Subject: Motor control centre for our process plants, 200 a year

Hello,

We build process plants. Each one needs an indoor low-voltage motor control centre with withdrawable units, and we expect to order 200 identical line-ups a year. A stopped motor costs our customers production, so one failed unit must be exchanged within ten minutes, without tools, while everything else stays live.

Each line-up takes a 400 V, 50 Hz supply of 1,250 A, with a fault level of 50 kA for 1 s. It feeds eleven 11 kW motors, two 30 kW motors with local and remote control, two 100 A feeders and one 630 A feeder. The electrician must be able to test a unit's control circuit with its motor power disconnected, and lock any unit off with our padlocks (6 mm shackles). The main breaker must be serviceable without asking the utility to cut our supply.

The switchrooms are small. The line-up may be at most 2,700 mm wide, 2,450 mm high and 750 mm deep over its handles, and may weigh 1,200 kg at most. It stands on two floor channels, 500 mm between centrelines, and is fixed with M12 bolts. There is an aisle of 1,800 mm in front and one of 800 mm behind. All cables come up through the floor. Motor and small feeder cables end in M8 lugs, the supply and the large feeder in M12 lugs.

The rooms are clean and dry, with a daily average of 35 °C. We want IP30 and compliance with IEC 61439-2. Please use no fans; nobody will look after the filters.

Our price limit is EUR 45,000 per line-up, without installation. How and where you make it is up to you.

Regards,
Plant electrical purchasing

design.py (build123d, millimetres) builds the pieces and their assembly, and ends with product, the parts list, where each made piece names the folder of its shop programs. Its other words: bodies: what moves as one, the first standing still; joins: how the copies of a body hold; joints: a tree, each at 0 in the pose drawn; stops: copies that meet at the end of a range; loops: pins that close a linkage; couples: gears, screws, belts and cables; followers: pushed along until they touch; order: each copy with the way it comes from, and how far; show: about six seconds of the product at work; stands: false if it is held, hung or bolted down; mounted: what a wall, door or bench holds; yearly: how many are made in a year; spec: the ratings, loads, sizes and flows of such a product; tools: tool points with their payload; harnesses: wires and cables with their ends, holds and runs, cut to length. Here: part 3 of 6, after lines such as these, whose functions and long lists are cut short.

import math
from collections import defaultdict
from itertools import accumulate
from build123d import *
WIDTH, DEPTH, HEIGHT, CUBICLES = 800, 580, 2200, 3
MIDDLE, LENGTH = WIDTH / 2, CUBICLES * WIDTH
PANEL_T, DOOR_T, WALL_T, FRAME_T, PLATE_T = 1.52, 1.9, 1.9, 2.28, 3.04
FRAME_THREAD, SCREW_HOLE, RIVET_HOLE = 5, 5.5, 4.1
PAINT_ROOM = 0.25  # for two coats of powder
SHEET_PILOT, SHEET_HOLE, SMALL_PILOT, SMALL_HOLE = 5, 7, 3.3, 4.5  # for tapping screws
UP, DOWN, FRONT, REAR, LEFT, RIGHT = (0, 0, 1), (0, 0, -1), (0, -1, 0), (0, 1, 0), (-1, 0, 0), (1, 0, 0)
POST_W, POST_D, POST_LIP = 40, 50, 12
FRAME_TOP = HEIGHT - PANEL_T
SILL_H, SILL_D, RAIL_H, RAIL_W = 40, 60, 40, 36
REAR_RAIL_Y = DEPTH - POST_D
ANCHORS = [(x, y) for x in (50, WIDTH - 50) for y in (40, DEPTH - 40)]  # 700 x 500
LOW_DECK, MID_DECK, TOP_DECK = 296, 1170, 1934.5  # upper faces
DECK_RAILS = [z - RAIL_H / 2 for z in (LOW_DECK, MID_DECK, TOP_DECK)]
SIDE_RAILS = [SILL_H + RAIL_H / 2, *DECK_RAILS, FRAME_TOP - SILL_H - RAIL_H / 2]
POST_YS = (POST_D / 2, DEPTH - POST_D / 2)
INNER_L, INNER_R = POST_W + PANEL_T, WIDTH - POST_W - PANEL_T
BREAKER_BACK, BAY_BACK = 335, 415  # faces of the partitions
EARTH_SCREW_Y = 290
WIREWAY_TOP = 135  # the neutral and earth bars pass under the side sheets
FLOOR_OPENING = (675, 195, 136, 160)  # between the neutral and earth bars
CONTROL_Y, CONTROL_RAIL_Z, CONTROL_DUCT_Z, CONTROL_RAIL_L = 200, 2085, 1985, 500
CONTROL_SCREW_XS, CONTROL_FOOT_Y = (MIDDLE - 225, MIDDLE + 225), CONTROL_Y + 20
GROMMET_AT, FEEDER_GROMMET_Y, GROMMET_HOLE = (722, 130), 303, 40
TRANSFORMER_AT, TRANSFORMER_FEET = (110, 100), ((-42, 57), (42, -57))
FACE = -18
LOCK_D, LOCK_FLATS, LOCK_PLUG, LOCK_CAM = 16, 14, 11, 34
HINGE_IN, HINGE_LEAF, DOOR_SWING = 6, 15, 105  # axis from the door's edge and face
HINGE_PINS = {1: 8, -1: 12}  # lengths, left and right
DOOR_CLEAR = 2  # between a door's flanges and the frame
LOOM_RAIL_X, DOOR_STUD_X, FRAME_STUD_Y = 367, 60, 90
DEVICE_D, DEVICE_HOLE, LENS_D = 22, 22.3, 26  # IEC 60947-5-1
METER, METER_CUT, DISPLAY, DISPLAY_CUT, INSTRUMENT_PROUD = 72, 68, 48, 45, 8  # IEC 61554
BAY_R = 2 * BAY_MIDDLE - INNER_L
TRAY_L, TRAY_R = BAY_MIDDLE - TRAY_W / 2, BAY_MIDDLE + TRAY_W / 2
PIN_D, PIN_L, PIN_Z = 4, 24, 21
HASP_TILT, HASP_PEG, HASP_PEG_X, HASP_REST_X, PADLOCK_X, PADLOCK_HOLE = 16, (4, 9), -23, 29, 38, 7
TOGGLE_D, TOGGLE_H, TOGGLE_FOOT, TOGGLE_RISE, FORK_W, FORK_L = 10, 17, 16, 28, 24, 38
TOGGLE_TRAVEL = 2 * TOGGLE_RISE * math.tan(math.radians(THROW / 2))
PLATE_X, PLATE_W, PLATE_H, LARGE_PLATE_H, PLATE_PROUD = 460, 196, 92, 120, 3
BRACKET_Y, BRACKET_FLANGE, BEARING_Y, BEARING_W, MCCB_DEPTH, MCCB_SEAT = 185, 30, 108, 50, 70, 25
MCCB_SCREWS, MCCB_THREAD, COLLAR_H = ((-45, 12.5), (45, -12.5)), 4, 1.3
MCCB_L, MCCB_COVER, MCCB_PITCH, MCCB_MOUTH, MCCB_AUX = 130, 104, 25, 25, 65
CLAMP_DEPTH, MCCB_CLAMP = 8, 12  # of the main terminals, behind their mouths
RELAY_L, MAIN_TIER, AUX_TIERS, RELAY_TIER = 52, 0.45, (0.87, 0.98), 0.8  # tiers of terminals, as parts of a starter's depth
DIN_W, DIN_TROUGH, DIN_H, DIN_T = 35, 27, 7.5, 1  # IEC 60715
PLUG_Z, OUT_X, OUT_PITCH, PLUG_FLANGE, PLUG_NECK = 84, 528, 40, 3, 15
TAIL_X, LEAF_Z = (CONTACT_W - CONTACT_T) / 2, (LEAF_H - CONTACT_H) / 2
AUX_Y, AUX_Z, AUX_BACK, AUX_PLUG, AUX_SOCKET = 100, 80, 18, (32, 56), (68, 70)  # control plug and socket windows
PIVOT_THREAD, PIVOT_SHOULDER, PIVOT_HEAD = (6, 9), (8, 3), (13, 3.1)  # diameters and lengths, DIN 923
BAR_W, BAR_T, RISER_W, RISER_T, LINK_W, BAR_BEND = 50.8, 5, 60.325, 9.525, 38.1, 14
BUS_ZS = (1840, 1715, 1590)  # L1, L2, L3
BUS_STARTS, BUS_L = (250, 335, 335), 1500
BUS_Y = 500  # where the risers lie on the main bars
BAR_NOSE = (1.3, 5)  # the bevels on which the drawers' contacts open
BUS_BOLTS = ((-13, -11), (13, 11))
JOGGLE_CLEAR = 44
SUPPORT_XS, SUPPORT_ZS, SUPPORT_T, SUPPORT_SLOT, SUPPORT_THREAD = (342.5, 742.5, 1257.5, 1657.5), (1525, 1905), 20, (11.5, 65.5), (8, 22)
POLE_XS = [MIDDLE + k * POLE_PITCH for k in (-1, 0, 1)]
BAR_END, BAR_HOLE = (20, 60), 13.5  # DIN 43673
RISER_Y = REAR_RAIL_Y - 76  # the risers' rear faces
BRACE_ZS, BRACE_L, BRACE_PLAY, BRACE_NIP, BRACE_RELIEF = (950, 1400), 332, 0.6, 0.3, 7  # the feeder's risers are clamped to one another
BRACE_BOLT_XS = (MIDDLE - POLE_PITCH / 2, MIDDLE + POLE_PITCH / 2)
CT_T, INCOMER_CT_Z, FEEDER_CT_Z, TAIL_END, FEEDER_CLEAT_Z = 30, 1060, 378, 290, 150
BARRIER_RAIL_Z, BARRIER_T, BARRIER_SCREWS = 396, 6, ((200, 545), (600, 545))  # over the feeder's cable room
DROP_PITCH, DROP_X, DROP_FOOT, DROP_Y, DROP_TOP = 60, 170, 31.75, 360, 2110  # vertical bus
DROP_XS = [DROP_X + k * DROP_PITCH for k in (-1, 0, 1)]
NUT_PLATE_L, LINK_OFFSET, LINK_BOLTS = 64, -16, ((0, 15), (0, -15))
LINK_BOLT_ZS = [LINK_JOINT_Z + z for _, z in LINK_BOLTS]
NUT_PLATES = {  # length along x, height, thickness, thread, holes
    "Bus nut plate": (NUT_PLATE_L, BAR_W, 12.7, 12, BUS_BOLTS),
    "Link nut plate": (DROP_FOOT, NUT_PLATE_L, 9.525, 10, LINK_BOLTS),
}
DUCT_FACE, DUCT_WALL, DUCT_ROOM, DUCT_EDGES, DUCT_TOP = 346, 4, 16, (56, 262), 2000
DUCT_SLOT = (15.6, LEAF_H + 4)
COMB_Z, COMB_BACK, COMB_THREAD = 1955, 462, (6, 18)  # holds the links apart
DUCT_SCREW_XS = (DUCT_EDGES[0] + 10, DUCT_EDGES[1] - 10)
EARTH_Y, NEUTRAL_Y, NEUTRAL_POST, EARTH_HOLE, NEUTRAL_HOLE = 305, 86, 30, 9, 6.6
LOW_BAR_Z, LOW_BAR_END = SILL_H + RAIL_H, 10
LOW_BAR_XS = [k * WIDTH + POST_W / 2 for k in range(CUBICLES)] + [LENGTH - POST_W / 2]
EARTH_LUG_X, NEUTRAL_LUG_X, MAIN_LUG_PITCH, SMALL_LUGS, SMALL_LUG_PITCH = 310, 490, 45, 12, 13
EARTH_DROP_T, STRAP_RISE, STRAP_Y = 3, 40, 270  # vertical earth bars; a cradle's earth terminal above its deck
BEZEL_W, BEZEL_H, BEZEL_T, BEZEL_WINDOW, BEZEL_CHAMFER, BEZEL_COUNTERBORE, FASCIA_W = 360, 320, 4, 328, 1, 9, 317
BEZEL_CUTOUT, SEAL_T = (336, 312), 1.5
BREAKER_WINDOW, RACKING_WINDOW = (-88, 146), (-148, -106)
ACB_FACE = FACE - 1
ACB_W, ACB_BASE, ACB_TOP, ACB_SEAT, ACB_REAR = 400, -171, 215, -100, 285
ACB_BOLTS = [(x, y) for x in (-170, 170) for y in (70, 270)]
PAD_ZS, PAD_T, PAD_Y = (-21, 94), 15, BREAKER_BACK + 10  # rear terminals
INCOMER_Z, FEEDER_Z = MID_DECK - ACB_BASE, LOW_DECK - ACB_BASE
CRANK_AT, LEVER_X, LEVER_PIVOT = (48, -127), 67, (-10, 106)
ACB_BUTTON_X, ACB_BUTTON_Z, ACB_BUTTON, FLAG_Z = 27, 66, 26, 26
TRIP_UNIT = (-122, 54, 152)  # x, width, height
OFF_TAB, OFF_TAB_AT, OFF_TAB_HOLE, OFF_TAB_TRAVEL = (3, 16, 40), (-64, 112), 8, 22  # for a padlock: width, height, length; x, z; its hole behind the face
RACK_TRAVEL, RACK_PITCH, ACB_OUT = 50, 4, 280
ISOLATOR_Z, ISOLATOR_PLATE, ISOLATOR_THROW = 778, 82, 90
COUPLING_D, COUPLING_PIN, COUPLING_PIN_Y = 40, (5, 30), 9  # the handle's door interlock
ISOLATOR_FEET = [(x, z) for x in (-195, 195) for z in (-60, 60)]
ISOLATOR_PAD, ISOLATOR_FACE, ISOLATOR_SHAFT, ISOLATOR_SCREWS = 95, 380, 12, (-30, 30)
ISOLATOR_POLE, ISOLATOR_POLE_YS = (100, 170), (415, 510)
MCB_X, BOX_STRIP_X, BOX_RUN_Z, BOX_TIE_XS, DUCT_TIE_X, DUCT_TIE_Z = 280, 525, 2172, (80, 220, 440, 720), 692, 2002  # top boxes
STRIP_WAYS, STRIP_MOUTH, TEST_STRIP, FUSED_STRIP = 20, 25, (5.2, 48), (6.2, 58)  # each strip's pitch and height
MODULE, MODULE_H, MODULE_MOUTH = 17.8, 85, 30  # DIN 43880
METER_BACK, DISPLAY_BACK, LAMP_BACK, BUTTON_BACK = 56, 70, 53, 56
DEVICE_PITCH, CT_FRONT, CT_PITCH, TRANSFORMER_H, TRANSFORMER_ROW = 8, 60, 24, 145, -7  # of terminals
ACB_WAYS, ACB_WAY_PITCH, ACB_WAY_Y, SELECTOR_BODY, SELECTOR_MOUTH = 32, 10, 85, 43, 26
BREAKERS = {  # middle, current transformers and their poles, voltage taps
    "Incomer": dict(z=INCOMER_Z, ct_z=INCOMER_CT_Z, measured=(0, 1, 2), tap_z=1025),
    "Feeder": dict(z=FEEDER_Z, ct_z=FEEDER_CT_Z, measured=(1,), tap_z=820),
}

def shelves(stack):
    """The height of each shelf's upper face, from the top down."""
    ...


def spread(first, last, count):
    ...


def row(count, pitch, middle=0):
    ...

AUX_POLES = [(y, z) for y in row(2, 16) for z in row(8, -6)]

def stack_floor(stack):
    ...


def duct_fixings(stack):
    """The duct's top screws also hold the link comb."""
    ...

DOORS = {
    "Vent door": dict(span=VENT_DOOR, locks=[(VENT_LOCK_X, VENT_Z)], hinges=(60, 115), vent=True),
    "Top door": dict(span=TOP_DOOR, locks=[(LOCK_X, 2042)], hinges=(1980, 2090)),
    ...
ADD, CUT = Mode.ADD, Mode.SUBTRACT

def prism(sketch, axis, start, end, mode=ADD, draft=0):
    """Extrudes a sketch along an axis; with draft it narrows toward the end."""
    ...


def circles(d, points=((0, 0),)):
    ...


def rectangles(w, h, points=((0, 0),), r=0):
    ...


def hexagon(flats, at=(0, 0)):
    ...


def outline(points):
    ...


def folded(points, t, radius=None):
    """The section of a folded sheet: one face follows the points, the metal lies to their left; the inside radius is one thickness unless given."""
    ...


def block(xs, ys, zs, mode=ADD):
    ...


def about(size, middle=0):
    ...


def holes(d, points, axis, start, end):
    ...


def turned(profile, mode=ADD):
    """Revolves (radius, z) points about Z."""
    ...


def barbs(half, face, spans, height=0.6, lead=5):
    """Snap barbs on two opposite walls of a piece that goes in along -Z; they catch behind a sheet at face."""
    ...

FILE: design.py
# ---------------------------------------------------------------- busbars

def bus_joints(phase):
    """(x, z) of the bolts through one phase of the main bus."""
    risers = [(k * WIDTH + POLE_XS[phase] + x, BUS_ZS[phase] + z) for k in (0, 1) for x, z in BUS_BOLTS]
    return risers + [(k * WIDTH + DROP_XS[phase] + LINK_OFFSET, BUS_ZS[phase]) for k in (1, 2)]


def make_main_bar(phase):
    """One bar on edge, so that a fault bends it the stiff way."""
    with BuildPart() as bar:
        block((BUS_STARTS[phase], BUS_STARTS[phase] + BUS_L), (0, RISER_T), about(RISER_W, BUS_ZS[phase]))
        holes(BAR_HOLE, bus_joints(phase), "Y", 0, RISER_T)
    return bar.part


def make_low_bar(t, fixing_hole, lug_x):
    """Neutral or earth bar, with holes for M12 lugs under each air breaker, and for a lug of each circuit in the cable ways."""
    small = [(x, (-1) ** k * BAR_W / 4) for k, x in enumerate(row(SMALL_LUGS, SMALL_LUG_PITCH, FLOOR_OPENING[0]))]
    with BuildPart() as bar:
        block((LOW_BAR_END, LENGTH - LOW_BAR_END), about(BAR_W), (0, t))
        holes(fixing_hole, [(x, 0) for x in LOW_BAR_XS], "Z", 0, t)
        holes(BAR_HOLE, [(k * WIDTH + x, 0) for k in (0, 1) for x in row(4, MAIN_LUG_PITCH, lug_x)], "Z", 0, t)
        holes(9, [(k * WIDTH + x, y) for k in (1, 2) for x, y in small], "Z", 0, t)
    return bar.part


EARTH_DROPS = {"Incomer earth bar": (MID_DECK + STRAP_RISE,), "Vertical earth bar": (LOW_DECK + STRAP_RISE, DECK_RAILS[2])}  # heights of the strap's bolt, and of a screw


def earth_drop_corners(name):
    """(x, z) along its outer face."""
    return [(LOW_BAR_END - 4, LOW_BAR_Z + BAR_T), (INNER_L + EARTH_DROP_T, LOW_BAR_Z + BAR_T), (INNER_L + EARTH_DROP_T, max(EARTH_DROPS[name]) + 14)]


def make_earth_drop(name):
    """Rises from the earth bar along the left side sheet, to an air breaker's strap and past the drawers' earth fingers."""
    strap_z, *screw_zs = EARTH_DROPS[name]
    upright = ("X", INNER_L, INNER_L + EARTH_DROP_T)
    with BuildPart() as bar:
        prism(folded(earth_drop_corners(name), EARTH_DROP_T, 2 * EARTH_DROP_T), "Y", *about(BAR_W))
        holes(EARTH_HOLE, [(POST_W / 2, 0)], "Z", LOW_BAR_Z, WIREWAY_TOP)
        holes(EARTH_HOLE, [(0, strap_z)], *upright)
        for z in screw_zs:
            holes(SCREW_HOLE, [(EARTH_SCREW_Y - EARTH_Y, z)], *upright)
    return bar.part


def make_bus_support():
    with BuildPart() as support:
        block(about(SUPPORT_T), (BUS_Y - 20, REAR_RAIL_Y), (SUPPORT_ZS[0] - 15, SUPPORT_ZS[1] + 15))
        prism(rectangles(*SUPPORT_SLOT, [(BUS_Y + RISER_T / 2, z) for z in BUS_ZS], r=2.9), "X", *about(SUPPORT_T), CUT)
        holes(SUPPORT_THREAD[0], [(0, z) for z in SUPPORT_ZS], "Y", REAR_RAIL_Y - SUPPORT_THREAD[1], REAR_RAIL_Y)
    return support.part


def make_link_comb():
    """Screwed behind a bay's partition; its teeth take the forces of a fault between the three links."""
    face = BAY_BACK + WALL_T
    with BuildPart() as comb:
        block((DUCT_EDGES[0] - 6, DUCT_EDGES[1] + 2), (face, COMB_BACK), about(SUPPORT_T))
        prism(rectangles(LINK_W + 0.6, 30, [(x + LINK_OFFSET, RISER_Y - RISER_T + 12) for x in DROP_XS], r=3.5), "Z", *about(SUPPORT_T), CUT)
        holes(COMB_THREAD[0], [(x, 0) for x in DUCT_SCREW_XS], "Y", face, face + COMB_THREAD[1])
    return comb.part

def make_riser_comb():
    """Its notches take the edges of all three risers, so that the forces of a fault cancel in it and don't reach the rail."""
    notch, plate = RISER_W + BRACE_PLAY, about(SUPPORT_T)
    with BuildPart() as comb:
        block(about(BRACE_L, MIDDLE), (RISER_Y - RISER_T + BRACE_NIP, REAR_RAIL_Y), plate)
        prism(rectangles(notch, RISER_T, [(x, RISER_Y - RISER_T / 2) for x in POLE_XS]), "Z", *plate, CUT)
        holes(BRACE_RELIEF, [(x, RISER_Y) for pole in POLE_XS for x in about(notch - BRACE_RELIEF, pole)], "Z", *plate)
        holes(9, [(x, 0) for x in BRACE_BOLT_XS], "Y", RISER_Y - RISER_T, REAR_RAIL_Y)
    return comb.part


def make_riser_clamp():
    """Two bolts through the rear rail and the comb draw it on to the risers."""
    ys = (RISER_Y - RISER_T - SUPPORT_T, RISER_Y - RISER_T)
    with BuildPart() as clamp:
        block(about(BRACE_L, MIDDLE), ys, about(SUPPORT_T))
        holes(SUPPORT_THREAD[0], [(x, 0) for x in BRACE_BOLT_XS], "Y", *ys)
    return clamp.part


def barrier_plate(windows):
    """Screwed under a rear rail, it fills the bus room from the partition to the rear panels."""
    block((INNER_L + 4, INNER_R - 4), (BREAKER_BACK + 4, DEPTH - 4), (0, BARRIER_T))
    prism(windows, "Z", 0, BARRIER_T, CUT)
    holes(SCREW_HOLE, BARRIER_SCREWS, "Z", 0, BARRIER_T)


def make_tail_barrier():
    """Roofs the feeder's cable room against the live bus, and braces the three tails that pass it."""
    with BuildPart() as barrier:
        barrier_plate(rectangles(*SUPPORT_SLOT[::-1], [(x, RISER_Y - RISER_T / 2) for x in POLE_XS], r=2.9))
    return barrier.part


def make_supply_barrier():
    """Closes round the isolator's poles, and so roofs the supply's terminals, which stay live when it is off."""
    front, rear = ISOLATOR_POLE_YS
    with BuildPart() as barrier:
        barrier_plate(rectangles(ISOLATOR_POLE[0] + 3, rear - front + 3, [(x, (front + rear) / 2) for x in POLE_XS], r=2.9))
    return barrier.part


def joggle(phase, side):
    """(y, z) points that lead a bar from the risers' plane onto the main bar of a phase; side -1 from below, 1 from above."""
    z = BUS_ZS[phase]
    return [(RISER_Y, z + side * (JOGGLE_CLEAR + BUS_Y - RISER_Y)), (BUS_Y, z + side * JOGGLE_CLEAR), (BUS_Y, z - side * RISER_W / 2)]


def riser_corners(breaker_z, phase):
    foot = breaker_z + PAD_ZS[1] + PAD_T / 2
    return [(PAD_Y, foot), (RISER_Y, foot), *joggle(phase, -1)]


def tail_corners(breaker_z, end):
    head = breaker_z + PAD_ZS[0] - PAD_T / 2
    return [(RISER_Y, end), (RISER_Y, head), (PAD_Y, head)]


def link_corners(phase):
    back, knee = DROP_Y + BAR_W + RISER_T, DROP_TOP - 80
    return [*joggle(phase, 1)[::-1], (RISER_Y, knee - (RISER_Y - back)), (back, knee), (back, DROP_TOP)]


def make_riser(breaker_z, phase):
    """From a breaker's upper terminal to the main bus."""
    corners = riser_corners(breaker_z, phase)
    foot = corners[0][1]
    with BuildPart() as riser:
        prism(folded(corners, RISER_T, BAR_BEND), "X", *about(RISER_W))
        holes(BAR_HOLE, [(0, PAD_Y + y) for y in BAR_END], "Z", foot, foot + RISER_T)
        holes(BAR_HOLE, [(x, BUS_ZS[phase] + z) for x, z in BUS_BOLTS], "Y", BUS_Y - RISER_T, BUS_Y)
        if breaker_z == FEEDER_Z:
            holes(FRAME_THREAD, [(0, BREAKERS["Feeder"]["tap_z"])], "Y", RISER_Y - RISER_T, RISER_Y)
    return riser.part


def make_tail(breaker_z, end):
    """From a breaker's lower terminal down to the isolator or the cables."""
    corners = tail_corners(breaker_z, end)
    head = corners[-1][1]
    with BuildPart() as tail:
        prism(folded(corners, RISER_T, BAR_BEND), "X", *about(RISER_W))
        holes(BAR_HOLE, [(0, PAD_Y + y) for y in BAR_END], "Z", head - RISER_T, head)
        holes(BAR_HOLE, [(0, end + z) for z in BAR_END], "Y", RISER_Y - RISER_T, RISER_Y)
        if breaker_z == INCOMER_Z:
            holes(FRAME_THREAD, [(0, BREAKERS["Incomer"]["tap_z"])], "Y", RISER_Y - RISER_T, RISER_Y)
    return tail.part


def make_bus_link(phase):
    """From the main bus to the head of a vertical bar."""
    corners = link_corners(phase)
    back = corners[-1][0]
    with BuildPart() as link:
        prism(folded(corners, RISER_T, BAR_BEND), "X", *about(LINK_W))
        holes(11, [(0, z) for z in LINK_BOLT_ZS], "Y", back - RISER_T, back)
        holes(BAR_HOLE, [(0, BUS_ZS[phase])], "Y", BUS_Y - RISER_T, BUS_Y)
    return link.part


def make_nut_plate(name):
    """Spreads the pressure of a joint's two bolts, and needs no spanner where no hand reaches."""
    length, height, t, d, bolts = NUT_PLATES[name]
    with BuildPart() as plate:
        prism(rectangles(length, height), "Y", 0, t)
        holes(d, bolts, "Y", 0, t)
    return plate.part


def drop_section():
    """(x, y) of the drawn copper angle."""
    half, back, (bevel, nose) = BAR_T / 2, DROP_Y + BAR_W, BAR_NOSE
    return [(-half, DROP_Y + nose), (bevel - half, DROP_Y), (half - bevel, DROP_Y), (half, DROP_Y + nose),
            (half, back), (half - DROP_FOOT, back), (half - DROP_FOOT, back - BAR_T), (-half, back - BAR_T)]


def make_vertical_bar(stack):
    """The drawers' contacts open on the bevelled edge of its long leg, and grip it."""
    back = DROP_Y + BAR_W
    with BuildPart() as bar:
        prism(outline(drop_section()), "Z", shelves(stack)[-1] + PLUG_Z - 35, DROP_TOP)
        holes(11, [(LINK_OFFSET, z) for z in LINK_BOLT_ZS], "Y", back - BAR_T, back)
    return bar.part


def duct_section():
    """The pultruded section: a back with three channels, each closed round its bar."""
    play, rear = 0.2, BAY_BACK - DUCT_WALL
    half, foot, room_end = BAR_T / 2 + play, rear - BAR_T - 2 * play, DROP_Y + 25
    toe, room, wall = BAR_T / 2 - DROP_FOOT - play, DUCT_ROOM / 2, DUCT_WALL
    outer = [(toe - wall, rear), (toe - wall, foot - wall), (-half - wall, foot - wall), (-half - wall, room_end + wall), (-room - wall, room_end + wall),
             (-room - wall, DUCT_FACE), (room + wall, DUCT_FACE), (room + wall, room_end + wall), (half + wall, room_end + wall), (half + wall, rear)]
    inner = [(-room, DUCT_FACE + wall), (room, DUCT_FACE + wall), (room, room_end), (half, room_end), (half, rear),
             (toe, rear), (toe, foot), (-half, foot), (-half, room_end), (-room, room_end)]
    left, right = DUCT_EDGES
    edge = [(left, BAY_BACK), (left, rear), *((pole + x, y) for pole in DROP_XS for x, y in outer), (right, rear), (right, BAY_BACK)]
    return edge, [[(pole + x, y) for x, y in inner] for pole in DROP_XS]


def make_bus_duct(stack):
    """Holds each vertical bar along its whole length; in an empty bay the shutter covers its contact slots."""
    (edge, channels), span = duct_section(), (stack_floor(stack), DUCT_TOP)
    with BuildPart() as duct:
        prism(outline(edge), "Z", *span)
        for channel in channels:
            prism(outline(channel), "Z", *span, CUT)
        prism(rectangles(*DUCT_SLOT, [(x, z + PLUG_Z + LEAF_Z) for x in DROP_XS for z in shelves(stack)], r=2.5), "Y", DUCT_FACE, DUCT_FACE + DUCT_WALL, CUT)
        holes(SHEET_HOLE, [(x, z) for x in DUCT_SCREW_XS for z in duct_fixings(stack)], "Y", BAY_BACK - DUCT_WALL, BAY_BACK)
    return duct.part


# ---------------------------------------------------------------- bought: fasteners

def make_pan_screw(d, length, head, high):
    with BuildPart() as screw:
        turned([(0, -length), (d / 2, -length), (d / 2, 0), (head / 2, 0), (head / 2, 0.5 * high), (0.3 * head, high), (0, high)])
    return screw.part


def make_tapping_screw(d, length):
    head, high = 1.9 * d, 0.83 * d
    with BuildPart() as screw:
        turned([(0, -length), (0.1 * d, -length), (d / 2, 0.8 * d - length), (d / 2, 0), (head / 2, 0), (head / 2, 0.58 * high), (0.33 * head, high), (0, high)])
    return screw.part


def make_cap_screw(d, length, head, key):
    with BuildPart() as screw:
        turned([(0, -length), (d / 2, -length), (d / 2, 0), (head / 2, 0), (head / 2, d), (0, d)])
        prism(hexagon(key), "Z", d / 2, d, CUT)
    return screw.part


def make_shoulder_screw():
    (d, length), (shoulder, grip), (head, high) = PIVOT_THREAD, PIVOT_SHOULDER, PIVOT_HEAD
    with BuildPart() as screw:
        turned([(0, -length), (d / 2, -length), (d / 2, 0), (shoulder / 2, 0), (shoulder / 2, grip), (head / 2, grip), (head / 2, grip + high), (0, grip + high)])
        block(about(1.6), about(head), (grip + high / 2, grip + high), CUT)
    return screw.part


HEXAGONS = {6: (10, 4, 5.2), 8: (13, 5.3, 6.8), 10: (16, 6.4, 8.4), 12: (18, 7.5, 10.8)}  # flats, head, nut
CONICAL_WASHERS = {10: (23, 2.5), 12: (29, 3)}  # DIN 6796
NUT_FLANGE = (14.2, 0.8)  # DIN 6923, M6


def make_bolt(d, length, washer=(0, 0)):
    flats, head, _ = HEXAGONS[d]
    with BuildPart() as bolt:
        prism(hexagon(flats), "Z", washer[1], washer[1] + head)
        prism(circles(d), "Z", washer[1] - length, washer[1])
        if washer[1]:
            prism(circles(washer[0]), "Z", 0, washer[1])
    return bolt.part


def make_nut(d, washer=(0, 0)):
    flats, _, high = HEXAGONS[d]
    with BuildPart() as nut:
        prism(hexagon(flats), "Z", washer[1], washer[1] + high)
        if washer[1]:
            prism(circles(washer[0]), "Z", 0, washer[1])
        holes(d, [(0, 0)], "Z", 0, washer[1] + high)
    return nut.part


WELD_STUD, EARTH_STUD, SPACER_STUD = (16, 7.5, 0.8), (18, 14, 2), (30, 10, -FACE - PANEL_T)  # length, collar diameter, collar height


def make_weld_stud(length, collar, high):
    with BuildPart() as stud:
        turned([(0, 0), (collar / 2, 0), (collar / 2, high), (3, high), (3, length), (0, length)])
    return stud.part


def make_spring_pin():
    with BuildPart() as pin:
        prism(circles(PIN_D), "Z", -PIN_L, 0)
        chamfer(pin.edges().filter_by(GeomType.CIRCLE), 0.4)
        holes(0.6 * PIN_D, [(0, 0)], "Z", -PIN_L, 0)
        block(about(0.48), (-PIN_D, 0), (-PIN_L, 0), CUT)
    return pin.part


def make_rivet(grip):
    with BuildPart() as rivet:
        with BuildSketch(Plane.XZ):
            with BuildLine():
                RadiusArc((0, 2.4), (3.5, 0), 3.8)
                Polyline((3.5, 0), (2, 0), (2, -grip), (3.5, -grip))
                RadiusArc((3.5, -grip), (0, -grip - 2.4), 3.8)
                Line((0, -grip - 2.4), (0, 2.4))
            make_face()
        revolve(axis=Axis.Z)
    return rivet.part


# ---------------------------------------------------------------- bought: door fittings

def make_frame_leaf(hand):
    """Concealed lift-off hinge, its axis at the origin; the open door's flange meets the swan neck."""
    frame, flange = -FACE - HINGE_IN, Vector(DOOR_T - HINGE_IN, -FACE - HINGE_IN - DOOR_CLEAR)
    stop, pin = flange.rotate(Axis.Z, -DOOR_SWING).Y, HINGE_PINS[hand]
    with BuildPart() as leaf:
        neck = [(0, -3.8), (15, -3.8), (18, -0.8), (18, frame), (12.5, frame), (12.5, stop), (0, stop)]
        prism(outline([(hand * x, y) for x, y in neck]), "Z", -HINGE_LEAF, 0)
        turned([(0, -HINGE_LEAF), (3.8, -HINGE_LEAF), (3.8, 0), (2.2, 0), (2.2, pin - 1), (1.5, pin), (0, pin)])
    return leaf.part


def make_door_leaf(hand):
    with BuildPart() as leaf:
        block((0, hand * 30), (DOOR_T - HINGE_IN, -1), (0, HINGE_LEAF))
        prism(circles(7.6), "Z", 0, HINGE_LEAF)
        holes(4.5, [(0, 0)], "Z", 0, HINGE_PINS[hand] + 1)
    return leaf.part


def make_lock_barrel():
    with BuildPart() as barrel:
        bore = LOCK_PLUG / 2 + 0.05
        turned([(bore, 2.5), (9.5, 2.5), (11, 0), (LOCK_D / 2, 0), (LOCK_D / 2, -16), (bore, -16)])
        for side in (-1, 1):
            block(about(LOCK_D), (side * LOCK_FLATS / 2, side * LOCK_D), (-16, 0), CUT)
    return barrel.part


def make_lock_nut():
    with BuildPart() as nut:
        prism(hexagon(20), "Z", -DOOR_T - 3, -DOOR_T)
        holes(LOCK_D, [(0, 0)], "Z", -DOOR_T - 3, -DOOR_T)
    return nut.part


def make_lock_cam():
    grip = FACE - POST_LIP
    with BuildPart() as cam:
        prism(circles(LOCK_PLUG), "Z", grip, 1.5)
        prism(rectangles(LOCK_CAM + 7, 14, [((LOCK_CAM - 7) / 2, 0)], r=4), "Z", grip - 2.5, grip)
        block(about(2), about(8), (-1.5, 1.5), CUT)
    return cam.part


def make_instrument_case(size, cutout, depth, window):
    with BuildPart() as case:
        prism(rectangles(size, size, r=2), "Z", 0, INSTRUMENT_PROUD)
        block(about(cutout - 0.4), about(cutout - 0.4), (-depth, 0))
        barbs(cutout / 2 - 0.2, -DOOR_T - PAINT_ROOM, [about(12)], 0.8)
        prism(rectangles(*window), "Z", INSTRUMENT_PROUD - 2, INSTRUMENT_PROUD, CUT)
    return case.part


DIAL, DIAL_PIVOT, DISPLAY_WINDOW = 64, (20, -20), (36, 26, [(0, 5)])


def make_meter():
    with BuildPart() as meter:
        add(make_instrument_case(METER, METER_CUT, 45, (DIAL, DIAL)))
        prism(circles(10, [DIAL_PIVOT]), "Z", INSTRUMENT_PROUD - 2, INSTRUMENT_PROUD)
        block((DIAL_PIVOT[0] - 42, DIAL_PIVOT[0]), about(1, DIAL_PIVOT[1]), (INSTRUMENT_PROUD - 0.6, INSTRUMENT_PROUD))
        block(about(30), about(16), (-METER_BACK, -45))
        rear_terminals(2, METER_BACK)
    return meter.part


def make_meter_dial():
    with BuildPart() as dial:
        with BuildSketch(Plane.XY.offset(INSTRUMENT_PROUD - 2)):
            Rectangle(DIAL, DIAL)
            with Locations(DIAL_PIVOT):
                Circle(5, mode=CUT)
                with PolarLocations(44, 11, 90, 90, endpoint=True):
                    Rectangle(6, 0.8, mode=CUT)
        extrude(amount=1)
    return dial.part


def rear_terminals(count, back):
    prism(rectangles(5, 6, [(x, 0) for x in row(count, DEVICE_PITCH)]), "Z", -back, 8 - back, CUT)


def make_voltmeter():
    with BuildPart() as case:
        add(make_instrument_case(DISPLAY, DISPLAY_CUT, DISPLAY_BACK, DISPLAY_WINDOW))
        rear_terminals(5, DISPLAY_BACK)
        prism(rectangles(7, 6, [(x, -15) for x in spread(-13.5, 13.5, 4)]), "Z", INSTRUMENT_PROUD, INSTRUMENT_PROUD + 1)
    return case.part


def make_voltmeter_display():
    with BuildPart() as display:
        prism(rectangles(*DISPLAY_WINDOW), "Z", INSTRUMENT_PROUD - 2, INSTRUMENT_PROUD - 0.3)
    return display.part


def make_lamp():
    with BuildPart() as lamp:
        turned([(0, -LAMP_BACK), (DEVICE_D / 2, -LAMP_BACK), (DEVICE_D / 2, 0), (LENS_D / 2, 0), (LENS_D / 2, 10), (0, 10)])
        fillet(lamp.edges().group_by(Axis.Z)[-1], 6)
        rear_terminals(2, LAMP_BACK)
    return lamp.part


def make_ring_nut():
    with BuildPart() as nut:
        turned([(DEVICE_D / 2, 0), (14.5, 0), (14.5, -5), (DEVICE_D / 2, -5)])
    return nut.part


BUTTON_TRAVEL = 4


def make_button_body():
    with BuildPart() as body:
        turned([(0, -BUTTON_BACK), (DEVICE_D / 2, -BUTTON_BACK), (DEVICE_D / 2, 0), (LENS_D / 2, 0), (LENS_D / 2 - 1, 7), (10.1, 7), (10.1, -BUTTON_TRAVEL), (0, -BUTTON_TRAVEL)])
        rear_terminals(2, BUTTON_BACK)
    return body.part


def make_button():
    with BuildPart() as button:
        turned([(0, 0), (10, 0), (10, 9), (9, 10), (0, 10)])
    return button.part


def make_selector_plate():
    with BuildPart() as plate:
        prism(rectangles(48, 48, r=2), "Z", 0, 4)
        prism(circles(DEVICE_D), "Z", -14, 0)
        holes(8.1, [(0, 0)], "Z", -10, 4)
    return plate.part


def make_selector_body():
    with BuildPart() as body:
        prism(rectangles(SELECTOR_BODY, SELECTOR_BODY, r=8), "Z", -PLATE_PROUD - 38, -PLATE_PROUD)
        prism(rectangles(5, 6, [(x, -PLATE_PROUD - SELECTOR_MOUTH) for x in row(3, DEVICE_PITCH)]), "Y", -SELECTOR_BODY / 2, 8 - SELECTOR_BODY / 2, CUT)
        holes(DEVICE_D, [(0, 0)], "Z", -16, -PLATE_PROUD)
    return body.part


def make_selector_knob():
    with BuildPart() as knob:
        turned([(0, -10), (4, -10), (4, 4), (18, 4), (17, 10), (0, 10)])
        prism(rectangles(9, 33, r=3), "Z", 10, 20, draft=4)
    return knob.part


def make_bezel_seal():
    """Stuck behind the bezel; its lips close the gaps beside the breaker, and give way as the door swings."""
    low, high = RACKING_WINDOW[0] - 1, BREAKER_WINDOW[1] + 1
    with BuildPart() as seal:
        prism(rectangles(*(side - 1 for side in BEZEL_CUTOUT), r=2), "Z", -SEAL_T, 0)
        block(about(FASCIA_W + 2), (low, high), (-SEAL_T, 0), CUT)
    return seal.part


def make_isolator_plate():
    """The shaft's cross pin passes the keyhole in its sleeve only at off; at on, or padlocked, the door is held shut."""
    keyhole = FACE - COUPLING_PIN_Y - COUPLING_PIN[0] / 2 - 1.5
    with BuildPart() as plate:
        prism(rectangles(ISOLATOR_PLATE, ISOLATOR_PLATE, r=3), "Z", 0, 10)
        turned([(COUPLING_D / 2, 0), (COUPLING_D / 2, keyhole - 3), (10.5, keyhole - 3), (10.5, keyhole), (COUPLING_D / 2 - 3, keyhole), (COUPLING_D / 2 - 3, 0)])
        block(about(COUPLING_PIN[1] + 3), about(COUPLING_PIN[0] + 2), (keyhole - 3, keyhole), CUT)
        holes(24.2, [(0, 0)], "Z", 0, 10)
        holes(4, [(k, k) for k in ISOLATOR_SCREWS], "Z", 0, 8)
    return plate.part


def make_isolator_grip():
    """Its fork takes the end of the square shaft."""
    with BuildPart() as grip:
        turned([(0, -30), (12, -30), (12, 10), (36, 10), (33, 22), (0, 22)])
        prism(rectangles(158, 10, [(45, 0)], r=3), "Z", 22, 36)
        block((-42, 36), about(12), (26, 38), CUT)
        block(about(30), about(ISOLATOR_SHAFT + 0.2), (-30, -16), CUT)
    return grip.part


def make_isolator_hasp():
    with BuildPart() as hasp:
        block((-42, 36), about(12), (26, 38))
        chamfer(hasp.edges().filter_by(Axis.Z).group_by(Axis.X)[0], 3)
        holes(6.5, [(x, 32) for x in (-16, 0, 16)], "Y", -6, 6)  # three padlocks
    return hasp.part


# ---------------------------------------------------------------- bought: switchgear

def make_mccb():
    """Lies on its side, line terminals to the left; its back is at z = 0."""
    with BuildPart() as case:
        block(about(MCCB_L), about(76), (0, 60))
        block(about(MCCB_COVER), about(76), (60, MCCB_DEPTH))
        prism(rectangles(5, 5, [(y, MCCB_AUX) for y in row(3, DEVICE_PITCH, MCCB_PITCH / 2)]), "X", MCCB_COVER / 2, MCCB_COVER / 2 - 8, CUT)
        block(about(TOGGLE_FOOT + TOGGLE_TRAVEL), about(TOGGLE_FOOT + 0.2), (MCCB_DEPTH - 8, MCCB_DEPTH), CUT)
        holes(4.5, MCCB_SCREWS, "Z", 0, MCCB_SEAT)
        holes(10, MCCB_SCREWS, "Z", MCCB_SEAT, MCCB_DEPTH)
        for side in (-1, 1):
            prism(rectangles(16, 14, [(y, MCCB_MOUTH) for y in row(3, MCCB_PITCH)]), "X", side * MCCB_L / 2, side * (MCCB_L / 2 - MCCB_CLAMP - 2), CUT)
            holes(8, [(side * 58, y) for y in row(3, MCCB_PITCH)], "Z", 45, 60)
    return case.part


def make_mccb_toggle():
    """At off, toward the load terminals."""
    off = [(TOGGLE_TRAVEL / 2, 0)]
    with BuildPart() as toggle:
        prism(rectangles(TOGGLE_FOOT, TOGGLE_FOOT, off), "Z", MCCB_DEPTH - 8, MCCB_DEPTH)
        prism(circles(TOGGLE_D, off), "Z", MCCB_DEPTH, MCCB_DEPTH + TOGGLE_H)
    return toggle.part


def make_din_rail(length):
    """IEC 60715 top hat 35 x 7.5, along x, its back at z = 0."""
    lip, trough = DIN_H - DIN_T, DIN_TROUGH / 2
    with BuildPart() as rail:
        prism(folded([(-DIN_W / 2, lip), (-trough, lip), (-trough, 0), (trough, 0), (trough, lip), (DIN_W / 2, lip)], DIN_T, 0.8), "X", *about(length))
    return rail.part


def rail_device(width, height, depth, nose, shoulder, lip=DIN_T):
    """A stepped case with the foot for an IEC 60715 rail."""
    block(about(width), about(height), (DIN_H - 5.5, DIN_H + shoulder))
    block(about(width), about(nose), (DIN_H, DIN_H + depth))
    block(about(width), about(32), (0, DIN_H), CUT)
    block(about(width), about(DIN_W + 0.2), (DIN_H - lip - 0.2, DIN_H), CUT)


def terminal_mouths(xs, size, height, z):
    for side in (-1, 1):
        prism(rectangles(size, size, [(x, z) for x in xs]), "Y", side * height / 2, side * (height / 2 - CLAMP_DEPTH - 2), CUT)


def make_contactor(width, height, depth):
    """With the overload relay on its load side. Its foot also takes the thicker lips of the 35 x 15 rail."""
    near, far = -height / 2, -height / 2 - RELAY_L
    with BuildPart() as case:
        rail_device(width, height, depth, 0.6 * height, 0.7 * depth, 1.5)
        block(about(width), (far, near), (12, 0.9 * depth))
        prism(circles(10, [(x, near - 20) for x in (-11, 11)]), "Z", 0.9 * depth, 0.9 * depth + 4)
        for mouth, inward in ((-near, -1), (far, 1)):
            prism(rectangles(width / 5, width / 5, [(x, MAIN_TIER * depth) for x in row(3, 0.3 * width)]), "Y", mouth, mouth + inward * (CLAMP_DEPTH + 2), CUT)
        prism(rectangles(5, 5, [(x, tier * depth) for x in row(4, DEVICE_PITCH) for tier in AUX_TIERS]), "Y", 0.3 * height, 0.3 * height - 8, CUT)
        prism(rectangles(5, 5, [(x, RELAY_TIER * depth) for x in row(2, DEVICE_PITCH)]), "Y", far, far + 8, CUT)
    return case.part


def make_miniature_breaker():
    with BuildPart() as case:
        rail_device(2 * MODULE, MODULE_H, 62, 45, 44)
        block(about(30), about(8, 6), (DIN_H + 62, DIN_H + 68))
        terminal_mouths(row(2, MODULE), 8, MODULE_H, MODULE_MOUTH)
    return case.part


def make_fuse_holder():
    """Three carriers tip out, each with its 10 x 38 link."""
    with BuildPart() as case:
        rail_device(3 * MODULE, MODULE_H, 60, 45, 44)
        prism(rectangles(13, 36, [(x, 0) for x in row(3, MODULE)]), "Z", DIN_H + 60, DIN_H + 63)
        prism(rectangles(13, 5, [(x, 15.5) for x in row(3, MODULE)]), "Z", DIN_H + 63, DIN_H + 68)
        terminal_mouths(row(3, MODULE), 8, MODULE_H, MODULE_MOUTH)
    return case.part


def make_terminal_strip(pitch, height, plain=STRIP_WAYS):
    """Each way after the plain ones has a lever that tips out with its 5 x 20 fuse."""
    with BuildPart() as strip:
        rail_device((STRIP_WAYS + 3) * pitch, height, 40, 24, 30)
        terminal_mouths(row(STRIP_WAYS, pitch), 4.2, height, STRIP_MOUTH)
        for x in row(STRIP_WAYS, pitch)[plain:]:
            block(about(pitch - 1, x), about(height - 10), (DIN_H + 30, DIN_H + 65))
    return strip.part


def make_wire_duct():
    with BuildPart() as duct:
        block(about(CONTROL_RAIL_L), about(40), (0, 40))
        block(about(CONTROL_RAIL_L), about(37), (1.5, 33.5), CUT)
        block(about(CONTROL_RAIL_L), about(34), (33.5, 40), CUT)
        add(make_duct_cover(), mode=CUT)
        prism(rectangles(6, 32, [(x, 24) for x in spread(-237.5, 237.5, 20)]), "Y", -20, 20, CUT)
        for x, fingers in ((MCB_X, 1), (BOX_STRIP_X, 5)):  # broken out under the devices
            block(about(25 * fingers, 25 * round((x - MIDDLE) / 25)), (16, 20), (8, 40), CUT)
        holes(5, [(x - MIDDLE, 0) for x in CONTROL_SCREW_XS], "Z", 0, 1.5)
    return duct.part


def make_duct_cover():
    """Its lips snap into the neck of the duct's fingers."""
    half = [(20, 41.5), (20, 35), (18.2, 35), (18.2, 36.5), (18.8, 36.5), (18.8, 40)]
    with BuildPart() as cover:
        prism(outline(half + [(-y, z) for y, z in half[::-1]]), "X", *about(CONTROL_RAIL_L))
    return cover.part


def make_grommet(sheet):
    r = GROMMET_HOLE / 2
    with BuildPart() as grommet:
        turned([(r - 3, 3), (r + 3, 3), (r + 3, 0), (r, 0), (r, -sheet), (r + 2, -sheet), (r, -sheet - 3), (r - 3, -sheet - 3)])
    return grommet.part


def make_control_transformer():
    with BuildPart() as transformer:
        block(about(110), about(132), (0, 2))
        block(about(50), about(150), (2, 127))
        prism(rectangles(98, 96, r=12), "Z", 28, 101)
        block(about(56), about(20, TRANSFORMER_ROW), (127, TRANSFORMER_H))
        prism(rectangles(5, 6, [(x, TRANSFORMER_ROW) for x in row(6, DEVICE_PITCH)]), "Z", TRANSFORMER_H - 8, TRANSFORMER_H, CUT)
        holes(SHEET_HOLE, TRANSFORMER_FEET, "Z", 0, 2)
    return transformer.part


def make_control_connector(window, sheet):
    """Half of a side-wiping connector; it clips into a sheet at z = 0 and its contact face meets the other half's."""
    (length, height), face = window, (BAY_R - TRAY_R) / 2
    with BuildPart() as half:
        prism(outline([(-length / 2 - 6, 0), (length / 2 + 6, 0), (length / 2 - 2, face), (2 - length / 2, face)]), "Y", *about(height + 6))
        block(about(length - 0.2), about(height - 0.2), (-AUX_BACK, 0))
        prism(rectangles(6, 4.2, AUX_POLES), "Z", -AUX_BACK, 8 - AUX_BACK, CUT)
        barbs(height / 2 - 0.1, -sheet, [about(14)], 0.7)
    return half.part


def make_current_transformer():
    """Four pads in its window clamp the bar."""
    with BuildPart() as case:
        prism(rectangles(95, 92, r=10), "Z", 0, CT_T)
        block(about(50), (-CT_FRONT, -46), (0, CT_T))
        prism(rectangles(8, 6, [(x, CT_T / 2) for x in row(2, CT_PITCH)]), "Y", -CT_FRONT, 10 - CT_FRONT, CUT)
        block(about(61.5), about(10.5), (0, CT_T), CUT)
        for side in (-1, 1):
            prism(circles(8, [(x, CT_T / 2) for x in (-18, 18)]), "Y", side * RISER_T / 2, side * 6)
    return case.part


def make_insulator(d, high, thread):
    with BuildPart() as post:
        turned([(0, 0), (0.4 * d, 0), (d / 2, 0.3 * high), (0.36 * d, high / 2), (d / 2, 0.7 * high), (0.4 * d, high), (0, high)])
        for span in ((0, 0.35 * high), (0.65 * high, high)):
            holes(thread, [(0, 0)], "Z", *span)
    return post.part


POLES = [x - MIDDLE for x in POLE_XS]


def make_isolator():
    with BuildPart() as case:
        block(about(420), (REAR_RAIL_Y - 3, REAR_RAIL_Y), about(150))
        block(about(350), (RISER_Y - 10, REAR_RAIL_Y), about(130))
        prism(rectangles(*ISOLATOR_POLE, [(x, 0) for x in POLES], r=8), "Y", *ISOLATOR_POLE_YS)
        prism(rectangles(110, 100, r=8), "Y", ISOLATOR_FACE, RISER_Y)
        holes(26.2, [(0, 0)], "Y", ISOLATOR_FACE, ISOLATOR_FACE + 30)
        holes(SCREW_HOLE, ISOLATOR_FEET, "Y", REAR_RAIL_Y - 3, REAR_RAIL_Y)
    return case.part


def make_isolator_pads():
    pad = ("Y", RISER_Y, RISER_Y + PAD_T)
    with BuildPart() as pads:
        for side, hole in ((1, 12), (-1, BAR_HOLE)):
            prism(rectangles(60, 90, [(x, side * 130) for x in POLES]), *pad)
            holes(hole, [(x, side * (ISOLATOR_PAD + z)) for x in POLES for z in BAR_END], *pad)
    return pads.part


def make_isolator_shaft():
    with BuildPart() as shaft:
        prism(rectangles(ISOLATOR_SHAFT, ISOLATOR_SHAFT), "Y", 1, ISOLATOR_FACE)
        prism(circles(26), "Y", ISOLATOR_FACE - 15, ISOLATOR_FACE + 30)
        prism(circles(COUPLING_PIN[0], [(COUPLING_PIN_Y, 0)]), "X", *about(COUPLING_PIN[1]))
    return shaft.part


RUNNER_ZS = (-70, -40)


def make_acb_cradle():
    half = ACB_W / 2
    with BuildPart() as cradle:
        prism(folded([(-half, ACB_TOP), (-half, ACB_BASE), (half, ACB_BASE), (half, ACB_TOP)], 3), "Y", 20, BREAKER_BACK)
        prism(rectangles(70, 50, [(110, 160), (230, 160)], r=8), "X", -half, half, CUT)  # for the sling
        for side in (-1, 1):
            block((side * 152, side * 188), (40, 290), (ACB_BASE, ACB_BASE + 14))
            for rail in ((RUNNER_ZS[0] - 8, RUNNER_ZS[0]), (RUNNER_ZS[1] + 0.3, RUNNER_ZS[1] + 8)):
                block((side * 186, side * half), (20, ACB_REAR + 5), rail)
        holes(10, ACB_BOLTS, "Z", ACB_BASE, ACB_BASE + 14)
        prism(circles(24, [(STRAP_Y, ACB_BASE + STRAP_RISE)]), "X", -half, -half - 2)  # earth terminal with its M8 bolt
        prism(hexagon(HEXAGONS[8][0], (STRAP_Y, ACB_BASE + STRAP_RISE)), "X", -half - 2, -half - 2 - HEXAGONS[8][1])
    return cradle.part


PAD_PLACES = [(x, z) for x in POLES for z in PAD_ZS]


def make_acb_back():
    """Insulating wall with the shuttered contact pockets, and the auxiliary terminal bridge over the breaker."""
    inside = about(ACB_W - 6)
    with BuildPart() as back:
        block(inside, (ACB_REAR + 5, BREAKER_BACK), (ACB_BASE + 14, ACB_TOP))
        block(inside, (60, ACB_REAR + 5), (ACB_TOP - 6, ACB_TOP))
        block(inside, about(50, ACB_WAY_Y), (ACB_TOP - 35, ACB_TOP))
        prism(rectangles(5, 6, [(x, ACB_WAY_Y) for x in row(ACB_WAYS, ACB_WAY_PITCH)]), "Z", ACB_TOP - 8, ACB_TOP, CUT)
        prism(rectangles(90, 110, [(x, 220) for x in POLES]), "Z", ACB_TOP - 6, ACB_TOP, CUT)
        prism(rectangles(70, 45, PAD_PLACES), "Y", ACB_REAR, BREAKER_BACK - 10, CUT)
        prism(rectangles(60, PAD_T, PAD_PLACES), "Y", ACB_REAR, BREAKER_BACK, CUT)
    return back.part


def make_acb_terminals():
    with BuildPart() as pads:
        prism(rectangles(60, PAD_T, PAD_PLACES), "Y", ACB_REAR + 18, PAD_Y + sum(BAR_END))
        holes(12, [(x, PAD_Y + y) for x in POLES for y in BAR_END], "Z", ACB_BASE, ACB_TOP)
    return pads.part


def make_acb_racking_panel():
    low, high = RACKING_WINDOW
    z = CRANK_AT[1]
    with BuildPart() as panel:
        block(about(FASCIA_W), (ACB_FACE, 35), (low + 1.5, high - 1.5))
        block(about(290), (20, 35), (ACB_BASE + 3, z))
        holes(18.2, [CRANK_AT], "Y", ACB_FACE, 35)
        holes(26, [(128, z)], "Y", ACB_FACE, 20)  # stowage for the crank
        holes(13, [(2, z)], "Y", ACB_FACE, ACB_FACE + 4)
        prism(rectangles(12, 28, [(-60, z), (-22, z)]), "Y", ACB_FACE, ACB_FACE + 2, CUT)
    return panel.part


def make_acb_screw():
    with BuildPart() as screw:
        prism(circles(18, [CRANK_AT]), "Y", ACB_FACE + 2, 160)
        prism(hexagon(10, CRANK_AT), "Y", ACB_FACE, 0, CUT)
    return screw.part


def make_acb_carriage():
    ys = (35 + RACK_TRAVEL, ACB_REAR + 5)
    with BuildPart() as carriage:
        block(about(368), ys, (ACB_SEAT - 4, ACB_SEAT))
        for side in (-1, 1):
            block((side * 180, side * 184), ys, (ACB_SEAT, RUNNER_ZS[1]))
            block((side * 172, side * (ACB_W / 2 - 3.2)), ys, RUNNER_ZS)
        block(about(34, CRANK_AT[0]), (ys[0], ys[0] + 40), (CRANK_AT[1] - 16, ACB_SEAT))
        holes(18.1, [CRANK_AT], "Y", *ys)
    return carriage.part


def make_acb_clusters():
    with BuildPart() as jaws:
        prism(rectangles(56, 10, [(x, z + side * (PAD_T / 2 + 5)) for x, z in PAD_PLACES for side in (-1, 1)]), "Y", ACB_REAR, BREAKER_BACK - 12)
    return jaws.part


ACB_WHITE = [(70, 28, [(121, 126)]), (28, 10, [(ACB_BUTTON_X, FLAG_Z)])]  # name plate, spring flag
ACB_GREEN = [(28, 10, [(-ACB_BUTTON_X, FLAG_Z)])]
ACB_RATING = [(60, 148, [(122, -2)])]
ACB_SETTINGS = [(44, 48, [(TRIP_UNIT[0], -44)])]
ACB_SCREENS = [(30, 18, [(TRIP_UNIT[0], 51)]), (38, 28, [(TRIP_UNIT[0], 22)]), (5, 5, [(TRIP_UNIT[0] + x, -8) for x in (-14, 14)])]

def make_acb_fascia():
    """With the mechanism and the three poles behind it."""
    low, high = BREAKER_WINDOW
    recess = ("Y", ACB_FACE, ACB_FACE + 2)
    with BuildPart() as cover:
        block(about(358), (45, 150), (ACB_SEAT, 170))
        block(about(358), (150, ACB_REAR), (ACB_SEAT, 165))
        prism(rectangles(90, 110, [(x, 220) for x in POLES]), "Z", 165, 178)  # arc chutes
        prism(rectangles(70, 4, [(x, y) for x in POLES for y in spread(178, 262, 8)]), "Z", 140, 178, CUT)
        block(about(FASCIA_W), (ACB_FACE, 45), (low + 1.5, high - 1.5))
        for inlay in [(*TRIP_UNIT[1:], [(TRIP_UNIT[0], 0)]), *ACB_WHITE, *ACB_GREEN, *ACB_RATING]:
            prism(rectangles(*inlay), *recess, CUT)
        for screen in ACB_SCREENS:
            prism(rectangles(*screen), *recess)
        holes(8, [(-74, 0), (-147, 96)], *recess)
        block(about(1.5, -89), recess[1:], (low, 112), CUT)
        prism(rectangles(ACB_BUTTON + 0.4, ACB_BUTTON + 0.4, [(x, ACB_BUTTON_Z) for x in (-ACB_BUTTON_X, ACB_BUTTON_X)], r=6), "Y", ACB_FACE, ACB_FACE + 10 + BUTTON_TRAVEL, CUT)
        block(about(26, LEVER_X), (ACB_FACE, LEVER_PIVOT[0] + 8), (-82, LEVER_PIVOT[1] + 10), CUT)
        prism(circles(6, [LEVER_PIVOT]), "X", *about(26, LEVER_X))
        block(about(OFF_TAB[0] + 0.4, OFF_TAB_AT[0]), (ACB_FACE, ACB_FACE + OFF_TAB[2] + 1), about(OFF_TAB[1] + 0.4, OFF_TAB_AT[1]), CUT)
        for side in (-1, 1):  # for the runners
            block((side * 171.8, side * 180), (35 + RACK_TRAVEL, ACB_REAR), (RUNNER_ZS[0] - 0.3, RUNNER_ZS[1]), CUT)
    return cover.part


def make_acb_inlay(fields, windows=()):
    with BuildPart() as inlay:
        for shapes, mode in ((fields, ADD), (windows, CUT)):
            for shape in shapes:
                prism(rectangles(*shape), "Y", ACB_FACE + 0.4, ACB_FACE + 2, mode)
    return inlay.part


def make_acb_button():
    with BuildPart() as button:
        prism(rectangles(ACB_BUTTON, ACB_BUTTON, [(0, ACB_BUTTON_Z)], r=6), "Y", ACB_FACE - 1, ACB_FACE + 10)
    return button.part


def make_acb_padlock_tab():
    """Comes out only when the breaker is off; a padlock through its hole keeps it out, and the breaker off."""
    (wide, high, length), (x, z) = OFF_TAB, OFF_TAB_AT
    with BuildPart() as tab:
        block(about(wide, x), (ACB_FACE, ACB_FACE + length), about(high, z))
        block(about(10, x), (ACB_FACE - 4, ACB_FACE), about(high + 4, z))
        holes(PADLOCK_HOLE, [(ACB_FACE + OFF_TAB_HOLE, z)], "X", x - wide, x + wide)
    return tab.part


def make_acb_lever():
    y, z = LEVER_PIVOT
    with BuildPart() as lever:
        edge = [(12.8, z), (12.8, 20), (9, 0), (9, -76)]
        prism(outline([(LEVER_X + x, h) for x, h in edge] + [(LEVER_X - x, h) for x, h in edge[::-1]]), "Y", y - 8, y + 8)
        prism(circles(16, [LEVER_PIVOT]), "X", *about(25.6, LEVER_X))
        holes(6.1, [LEVER_PIVOT], "X", *about(26, LEVER_X))
    return lever.part


# ---------------------------------------------------------------- where each copy goes, and in what order

PLACES, BODIES = defaultdict(list), defaultdict(list, frame=[])
JOINS, JOINTS, STOPS, COUPLES, LOOPS, FOLLOWERS, MOUNTED, DRAWERS, HARNESSES = ([] for _ in range(9))


def put(piece, place, body="frame"):
    """Notes a copy's place and body, and gives its name."""
    PLACES[piece].append(place)
    BODIES[body].append(latest(piece))
    return latest(piece)


def latest(piece):
    return f"{piece}-{len(PLACES[piece])}"


def seat(x, y, z, head):
    """The place of a fastener that bears at this point, with its head toward head."""
    return Plane(origin=(x, y, z), z_dir=head).location


def on_face(x, z, y=FACE):
    return Pos(x, y, z) * Rot(90, 0, 0)


def step(copies, way, travel, *onward):
    """Onward: further (way, travel) moves, from the place outward."""
    names = [copies] if isinstance(copies, str) else list(copies)
    if onward:
        return {"put": names, "path": [[far * part for part in toward] for toward, far in ((way, travel), *onward)]}
    return {"put": names, "from": way, "travel": travel}


def group(name, steps, *way_in):
    return [{"group": name, "steps": steps}, step("@" + name, *way_in)]


def join(copies, to, how):
    JOINS.extend([copy, to, how] for copy in ([copies] if isinstance(copies, str) else copies))


def joint(name, kind, on, place, axis, span, **more):
    JOINTS.append({"name": name, "type": kind, "on": on, "moves": name, "at": tuple(place.position), "axis": axis, **({"range": span} if span else {}), **more})


def fasten(piece, at, points, head, travel=20, body="frame", onward=()):
    return step([put(piece, at * seat(*point, head), body) for point in points], head, travel, *onward)


def rivet(piece, at, points, head, far_sheet, body="frame"):
    """Each tail is upset over the farther of the two sheets."""
    rivets = fasten(piece, at, points, head, body=body)
    join(rivets["put"], far_sheet, "stake")
    return rivets


def side_screws(at, points, t, onward=()):
    """Through a flange of thickness t and the side sheets into the side rails; in these corners only a hexagon key has room."""
    return [fasten("Side screw", at, [(x, y, z) for y, z in points], head, onward=onward) for x, head in ((INNER_L + t, RIGHT), (INNER_R - t, LEFT))]


def frame(at, floor, rear_rails):
    """MIG-welded in a fixture, then coated. Gives its steps, the posts of each side (front, rear) and its two lowest side rails."""
    half_turn = Pos(WIDTH, DEPTH, 0) * Rot(0, 0, 180)
    sides, steps, posts, low_rails = (at, at * half_turn), [], [], []
    feet = [put("Sill", side * Pos(MIDDLE, 0, 0)) for side in sides]
    heads = [put("Sill", side * Pos(MIDDLE, 0, FRAME_TOP) * Rot(0, 180, 0)) for side in sides]
    plate = put(floor, at)
    join(feet, plate, "weld")
    steps += [{"put": feet}, step(plate, UP, 50)]
    for side, order in zip(sides, (1, -1)):
        pair = [put(post, side * Pos(0, y, 0)) for post, y in zip(("Post", "Mirrored post"), POST_YS)][::order]
        rails = [put("Side rail", side * Pos(0, 0, z)) for z in SIDE_RAILS]
        for post, foot, head in zip(pair, feet, heads):
            join([foot, head, *rails], post, "weld")
        steps += [step(pair, UP, 50), step(rails, (-order, 0, 0), 50)]
        posts.append(pair)
        low_rails.append(rails[0])
    rails = [put("Rear rail", at * Pos(0, 0, z)) for z in (*SUPPORT_ZS, *rear_rails)]
    for pair in posts:
        join(rails, pair[1], "weld")
    steps.append(step(rails, REAR, 60))
    for side, head in zip(sides, heads):
        blocks = [put("Lifting block", side * Pos(x, y, FRAME_TOP - FRAME_T) * Rot(0, 0, 180 * (x > MIDDLE))) for x, y in ANCHORS if y < SILL_D]
        join(blocks, head, "weld")
        steps += group(head + " with blocks", [{"put": [head]}, step(blocks, REAR if side is at else FRONT, 40)], UP, 50)
    MOUNTED.extend(feet)
    return steps, posts, low_rails


def fit_sides(at, left, doors, earth_bar):
    """The left sheet carries the vertical earth bar, and has a stud for the earth strap of each door with instruments and a nut for the air breaker's."""
    sheet, right = put(left, at * Pos(POST_W, 0, 0)), step(put("Side sheet", at * Pos(INNER_R, 0, 0)), FRONT, DEPTH)
    (strap_z, *screw_zs), face = EARTH_DROPS[earth_bar], INNER_L + EARTH_DROP_T
    bar = [step(put(earth_bar, at * Pos(0, EARTH_Y, 0)), RIGHT, POST_W, (FRONT, DEPTH)), *(fasten("Side screw", at, [(face, EARTH_SCREW_Y, z)], RIGHT) for z in screw_zs)]
    heights = [DOORS[door]["earth"] for door in doors if "earth" in DOORS[door]]
    if not heights:
        return [step(sheet, FRONT, DEPTH), right, *bar]
    studs, nuts = (fasten(piece, at, [(INNER_L + x, FRAME_STUD_Y, z) for z in heights], RIGHT) for piece, x in (("Earth stud", 0), ("Flange nut M6", EARTH_STUD[2])))
    nut, bolt = (fasten(piece, at, [(x, EARTH_Y, strap_z)], head) for piece, x, head in (("Frame nut", POST_W, LEFT), ("Frame bolt", face, RIGHT)))
    join(studs["put"] + nut["put"], sheet, "weld")
    return [*group(sheet + " with studs", [{"put": [sheet]}, studs, nuts, nut], FRONT, 120, (RIGHT, 10), (FRONT, DEPTH)), right, *bar, bolt]
